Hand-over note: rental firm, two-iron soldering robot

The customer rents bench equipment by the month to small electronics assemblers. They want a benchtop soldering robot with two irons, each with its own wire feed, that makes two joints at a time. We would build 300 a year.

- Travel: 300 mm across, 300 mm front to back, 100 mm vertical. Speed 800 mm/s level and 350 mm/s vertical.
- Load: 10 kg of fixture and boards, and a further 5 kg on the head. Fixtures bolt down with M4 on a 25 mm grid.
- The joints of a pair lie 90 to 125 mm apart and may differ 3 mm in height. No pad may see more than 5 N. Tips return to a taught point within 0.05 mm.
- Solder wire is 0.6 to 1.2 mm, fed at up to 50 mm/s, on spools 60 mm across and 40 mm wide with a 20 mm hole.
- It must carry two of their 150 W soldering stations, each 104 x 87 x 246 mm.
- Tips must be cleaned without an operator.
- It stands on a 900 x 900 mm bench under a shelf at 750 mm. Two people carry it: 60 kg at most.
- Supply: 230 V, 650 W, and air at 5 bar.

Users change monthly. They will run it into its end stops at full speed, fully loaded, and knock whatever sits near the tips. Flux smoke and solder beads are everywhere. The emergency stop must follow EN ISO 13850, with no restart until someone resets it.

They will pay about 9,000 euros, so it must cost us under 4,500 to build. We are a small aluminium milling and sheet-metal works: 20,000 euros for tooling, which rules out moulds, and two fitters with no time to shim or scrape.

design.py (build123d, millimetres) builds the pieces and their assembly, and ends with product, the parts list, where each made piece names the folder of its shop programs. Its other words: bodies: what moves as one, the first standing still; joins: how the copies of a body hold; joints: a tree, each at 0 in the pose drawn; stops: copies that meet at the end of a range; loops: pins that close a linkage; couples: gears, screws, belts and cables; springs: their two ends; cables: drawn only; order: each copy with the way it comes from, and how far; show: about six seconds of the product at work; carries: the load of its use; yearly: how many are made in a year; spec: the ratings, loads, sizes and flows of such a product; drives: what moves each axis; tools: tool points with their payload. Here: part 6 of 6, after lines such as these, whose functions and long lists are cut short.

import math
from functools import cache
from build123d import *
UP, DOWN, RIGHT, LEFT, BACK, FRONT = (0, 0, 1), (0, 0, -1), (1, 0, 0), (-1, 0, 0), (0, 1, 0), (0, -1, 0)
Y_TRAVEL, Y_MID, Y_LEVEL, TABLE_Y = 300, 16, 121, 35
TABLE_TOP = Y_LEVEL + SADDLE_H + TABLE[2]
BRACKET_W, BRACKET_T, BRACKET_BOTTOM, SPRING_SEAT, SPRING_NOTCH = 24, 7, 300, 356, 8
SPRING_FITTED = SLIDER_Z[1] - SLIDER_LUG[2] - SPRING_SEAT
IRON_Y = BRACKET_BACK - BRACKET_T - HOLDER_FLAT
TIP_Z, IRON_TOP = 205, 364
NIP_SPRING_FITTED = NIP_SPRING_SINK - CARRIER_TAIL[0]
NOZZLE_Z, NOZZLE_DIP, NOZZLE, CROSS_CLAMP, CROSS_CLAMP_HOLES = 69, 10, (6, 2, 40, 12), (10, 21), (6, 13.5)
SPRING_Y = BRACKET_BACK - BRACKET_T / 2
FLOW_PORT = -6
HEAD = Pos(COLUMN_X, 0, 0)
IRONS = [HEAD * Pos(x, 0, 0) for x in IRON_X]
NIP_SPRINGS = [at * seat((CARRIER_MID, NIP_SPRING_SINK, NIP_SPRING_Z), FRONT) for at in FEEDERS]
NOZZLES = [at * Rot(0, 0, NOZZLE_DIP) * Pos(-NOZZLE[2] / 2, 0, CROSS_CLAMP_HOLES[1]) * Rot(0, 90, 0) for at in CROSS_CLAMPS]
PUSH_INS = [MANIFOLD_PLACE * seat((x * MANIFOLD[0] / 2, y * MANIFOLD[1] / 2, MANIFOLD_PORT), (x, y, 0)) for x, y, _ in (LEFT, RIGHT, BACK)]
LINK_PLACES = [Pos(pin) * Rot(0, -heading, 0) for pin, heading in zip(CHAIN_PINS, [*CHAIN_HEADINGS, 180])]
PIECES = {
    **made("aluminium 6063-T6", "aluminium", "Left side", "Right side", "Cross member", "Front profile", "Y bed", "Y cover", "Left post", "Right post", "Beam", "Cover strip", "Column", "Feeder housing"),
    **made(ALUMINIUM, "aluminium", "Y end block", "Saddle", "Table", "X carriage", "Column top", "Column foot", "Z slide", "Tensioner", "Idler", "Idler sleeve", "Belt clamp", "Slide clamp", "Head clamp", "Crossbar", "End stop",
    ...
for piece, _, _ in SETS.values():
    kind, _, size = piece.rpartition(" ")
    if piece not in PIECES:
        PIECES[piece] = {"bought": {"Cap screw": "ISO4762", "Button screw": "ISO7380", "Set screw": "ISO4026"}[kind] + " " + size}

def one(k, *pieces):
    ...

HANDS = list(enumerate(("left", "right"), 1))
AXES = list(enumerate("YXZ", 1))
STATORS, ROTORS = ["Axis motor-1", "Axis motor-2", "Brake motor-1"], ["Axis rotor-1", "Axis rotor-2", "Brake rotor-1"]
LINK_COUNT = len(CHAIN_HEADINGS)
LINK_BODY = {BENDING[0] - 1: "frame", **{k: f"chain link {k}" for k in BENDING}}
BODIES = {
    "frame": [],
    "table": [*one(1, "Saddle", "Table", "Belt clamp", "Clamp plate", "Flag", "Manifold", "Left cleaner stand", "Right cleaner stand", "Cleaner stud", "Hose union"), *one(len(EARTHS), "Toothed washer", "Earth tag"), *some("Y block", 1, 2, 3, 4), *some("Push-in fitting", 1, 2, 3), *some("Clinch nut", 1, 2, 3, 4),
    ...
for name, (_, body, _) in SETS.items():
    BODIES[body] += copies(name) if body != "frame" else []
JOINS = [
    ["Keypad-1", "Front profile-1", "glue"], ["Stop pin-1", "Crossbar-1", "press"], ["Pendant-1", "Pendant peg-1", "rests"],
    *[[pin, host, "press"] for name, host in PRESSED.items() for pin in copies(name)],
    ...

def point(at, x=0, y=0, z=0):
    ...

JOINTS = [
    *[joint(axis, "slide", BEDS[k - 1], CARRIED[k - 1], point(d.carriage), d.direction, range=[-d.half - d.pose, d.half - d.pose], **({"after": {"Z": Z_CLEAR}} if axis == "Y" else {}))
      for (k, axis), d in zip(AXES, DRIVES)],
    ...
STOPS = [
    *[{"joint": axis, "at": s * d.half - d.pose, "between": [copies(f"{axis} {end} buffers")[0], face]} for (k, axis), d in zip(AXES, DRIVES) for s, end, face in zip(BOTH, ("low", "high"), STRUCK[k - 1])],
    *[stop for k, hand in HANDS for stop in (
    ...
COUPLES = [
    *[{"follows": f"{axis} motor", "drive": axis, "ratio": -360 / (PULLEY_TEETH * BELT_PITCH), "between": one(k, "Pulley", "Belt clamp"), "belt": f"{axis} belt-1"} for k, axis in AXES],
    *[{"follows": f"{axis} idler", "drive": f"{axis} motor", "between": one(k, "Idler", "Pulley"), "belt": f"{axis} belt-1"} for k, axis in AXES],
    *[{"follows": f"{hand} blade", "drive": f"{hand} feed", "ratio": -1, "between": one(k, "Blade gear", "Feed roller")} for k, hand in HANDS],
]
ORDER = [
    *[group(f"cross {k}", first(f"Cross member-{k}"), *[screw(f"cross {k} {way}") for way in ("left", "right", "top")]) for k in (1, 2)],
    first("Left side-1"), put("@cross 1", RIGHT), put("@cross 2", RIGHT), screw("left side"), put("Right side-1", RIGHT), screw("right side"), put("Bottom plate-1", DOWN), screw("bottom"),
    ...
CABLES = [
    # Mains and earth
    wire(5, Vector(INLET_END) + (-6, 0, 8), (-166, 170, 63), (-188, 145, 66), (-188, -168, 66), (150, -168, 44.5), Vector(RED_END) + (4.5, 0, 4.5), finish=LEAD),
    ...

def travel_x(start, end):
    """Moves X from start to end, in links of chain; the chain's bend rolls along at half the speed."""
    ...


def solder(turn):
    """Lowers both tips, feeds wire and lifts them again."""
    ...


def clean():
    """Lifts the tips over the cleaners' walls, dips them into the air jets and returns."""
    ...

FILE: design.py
product = {
    "name": "Dual-head benchtop soldering robot",
    "yearly": 300,
    "pieces": PIECES,
    "bodies": BODIES,
    "joins": JOINS,
    "joints": JOINTS,
    "stops": STOPS,
    "couples": COUPLES,
    "loops": [{"between": [LINK_BODY[LINK_COUNT], "column"], "at": point(LINK_PLACES[-1]), "axis": list(BACK)}],
    "springs": [
        *[{"copy": f"Iron spring-{k}", "from": [f"{hand} iron", point(IRONS[k - 1], 0, SPRING_Y, SPRING_SEAT)], "to": [f"{hand} slider", point(IRONS[k - 1], 0, SPRING_Y, SPRING_SEAT + SPRING_FITTED)]} for k, hand in HANDS],
        *[{"copy": f"Nip spring-{k}", "from": ["column", point(NIP_SPRINGS[k - 1])], "to": [f"{hand} carrier", point(NIP_SPRINGS[k - 1], z=NIP_SPRING_FITTED)]} for k, hand in HANDS],
    ],
    "drives": [
        *[{"joint": axis, "by": [STATORS[k - 1], ROTORS[k - 1]], "rated": 94 if axis == "Z" else 68, "peak": 125, "speed": 350 if axis == "Z" else 800, "brake": axis == "Z"} for k, axis in AXES],
        *[{"joint": f"{hand} feed", "by": one(k, "Feed motor", "Feed rotor"), "rated": 0.3, "peak": 0.4, "speed": 410} for k, hand in HANDS],  # 43 N on the wire, at up to 50 mm/s
    ],
    "tools": [{"on": "Crossbar-1", "at": point(HEAD, 0, IRON_Y, TIP_Z), "payload_kg": 5}, {"on": "Table-1", "at": [0, TABLE_Y, TABLE_TOP], "payload_kg": 10}],
    "carries": [{"on": ["Table-1"], "newtons": 100}],
    "cables": CABLES,
    "order": ORDER,
    "show": [{"move": {"Y": 100}, "seconds": 0.6}, *travel_x(0, -1), *solder(180), *travel_x(-1, 2), *solder(360), {"move": {"Y": -10}, "seconds": 0.5}, *travel_x(2, 0), *solder(540), *clean()],
    "spec": {"grams": 52800, "volts": 230, "watts": 650,
             "flows": [*[{"of": "air", "bar": 5, "in": point(PUSH_INS[2], z=12), "out": point(at, z=12), "bore": 2} for at in PUSH_INS[:2]],
                       *[{"of": "air", "bar": 5, "in": point(at, 0, 14, FLOW_PORT), "out": point(at, z=NOZZLE[2] - 1), "bore": 1.5} for at in NOZZLES]]},
}
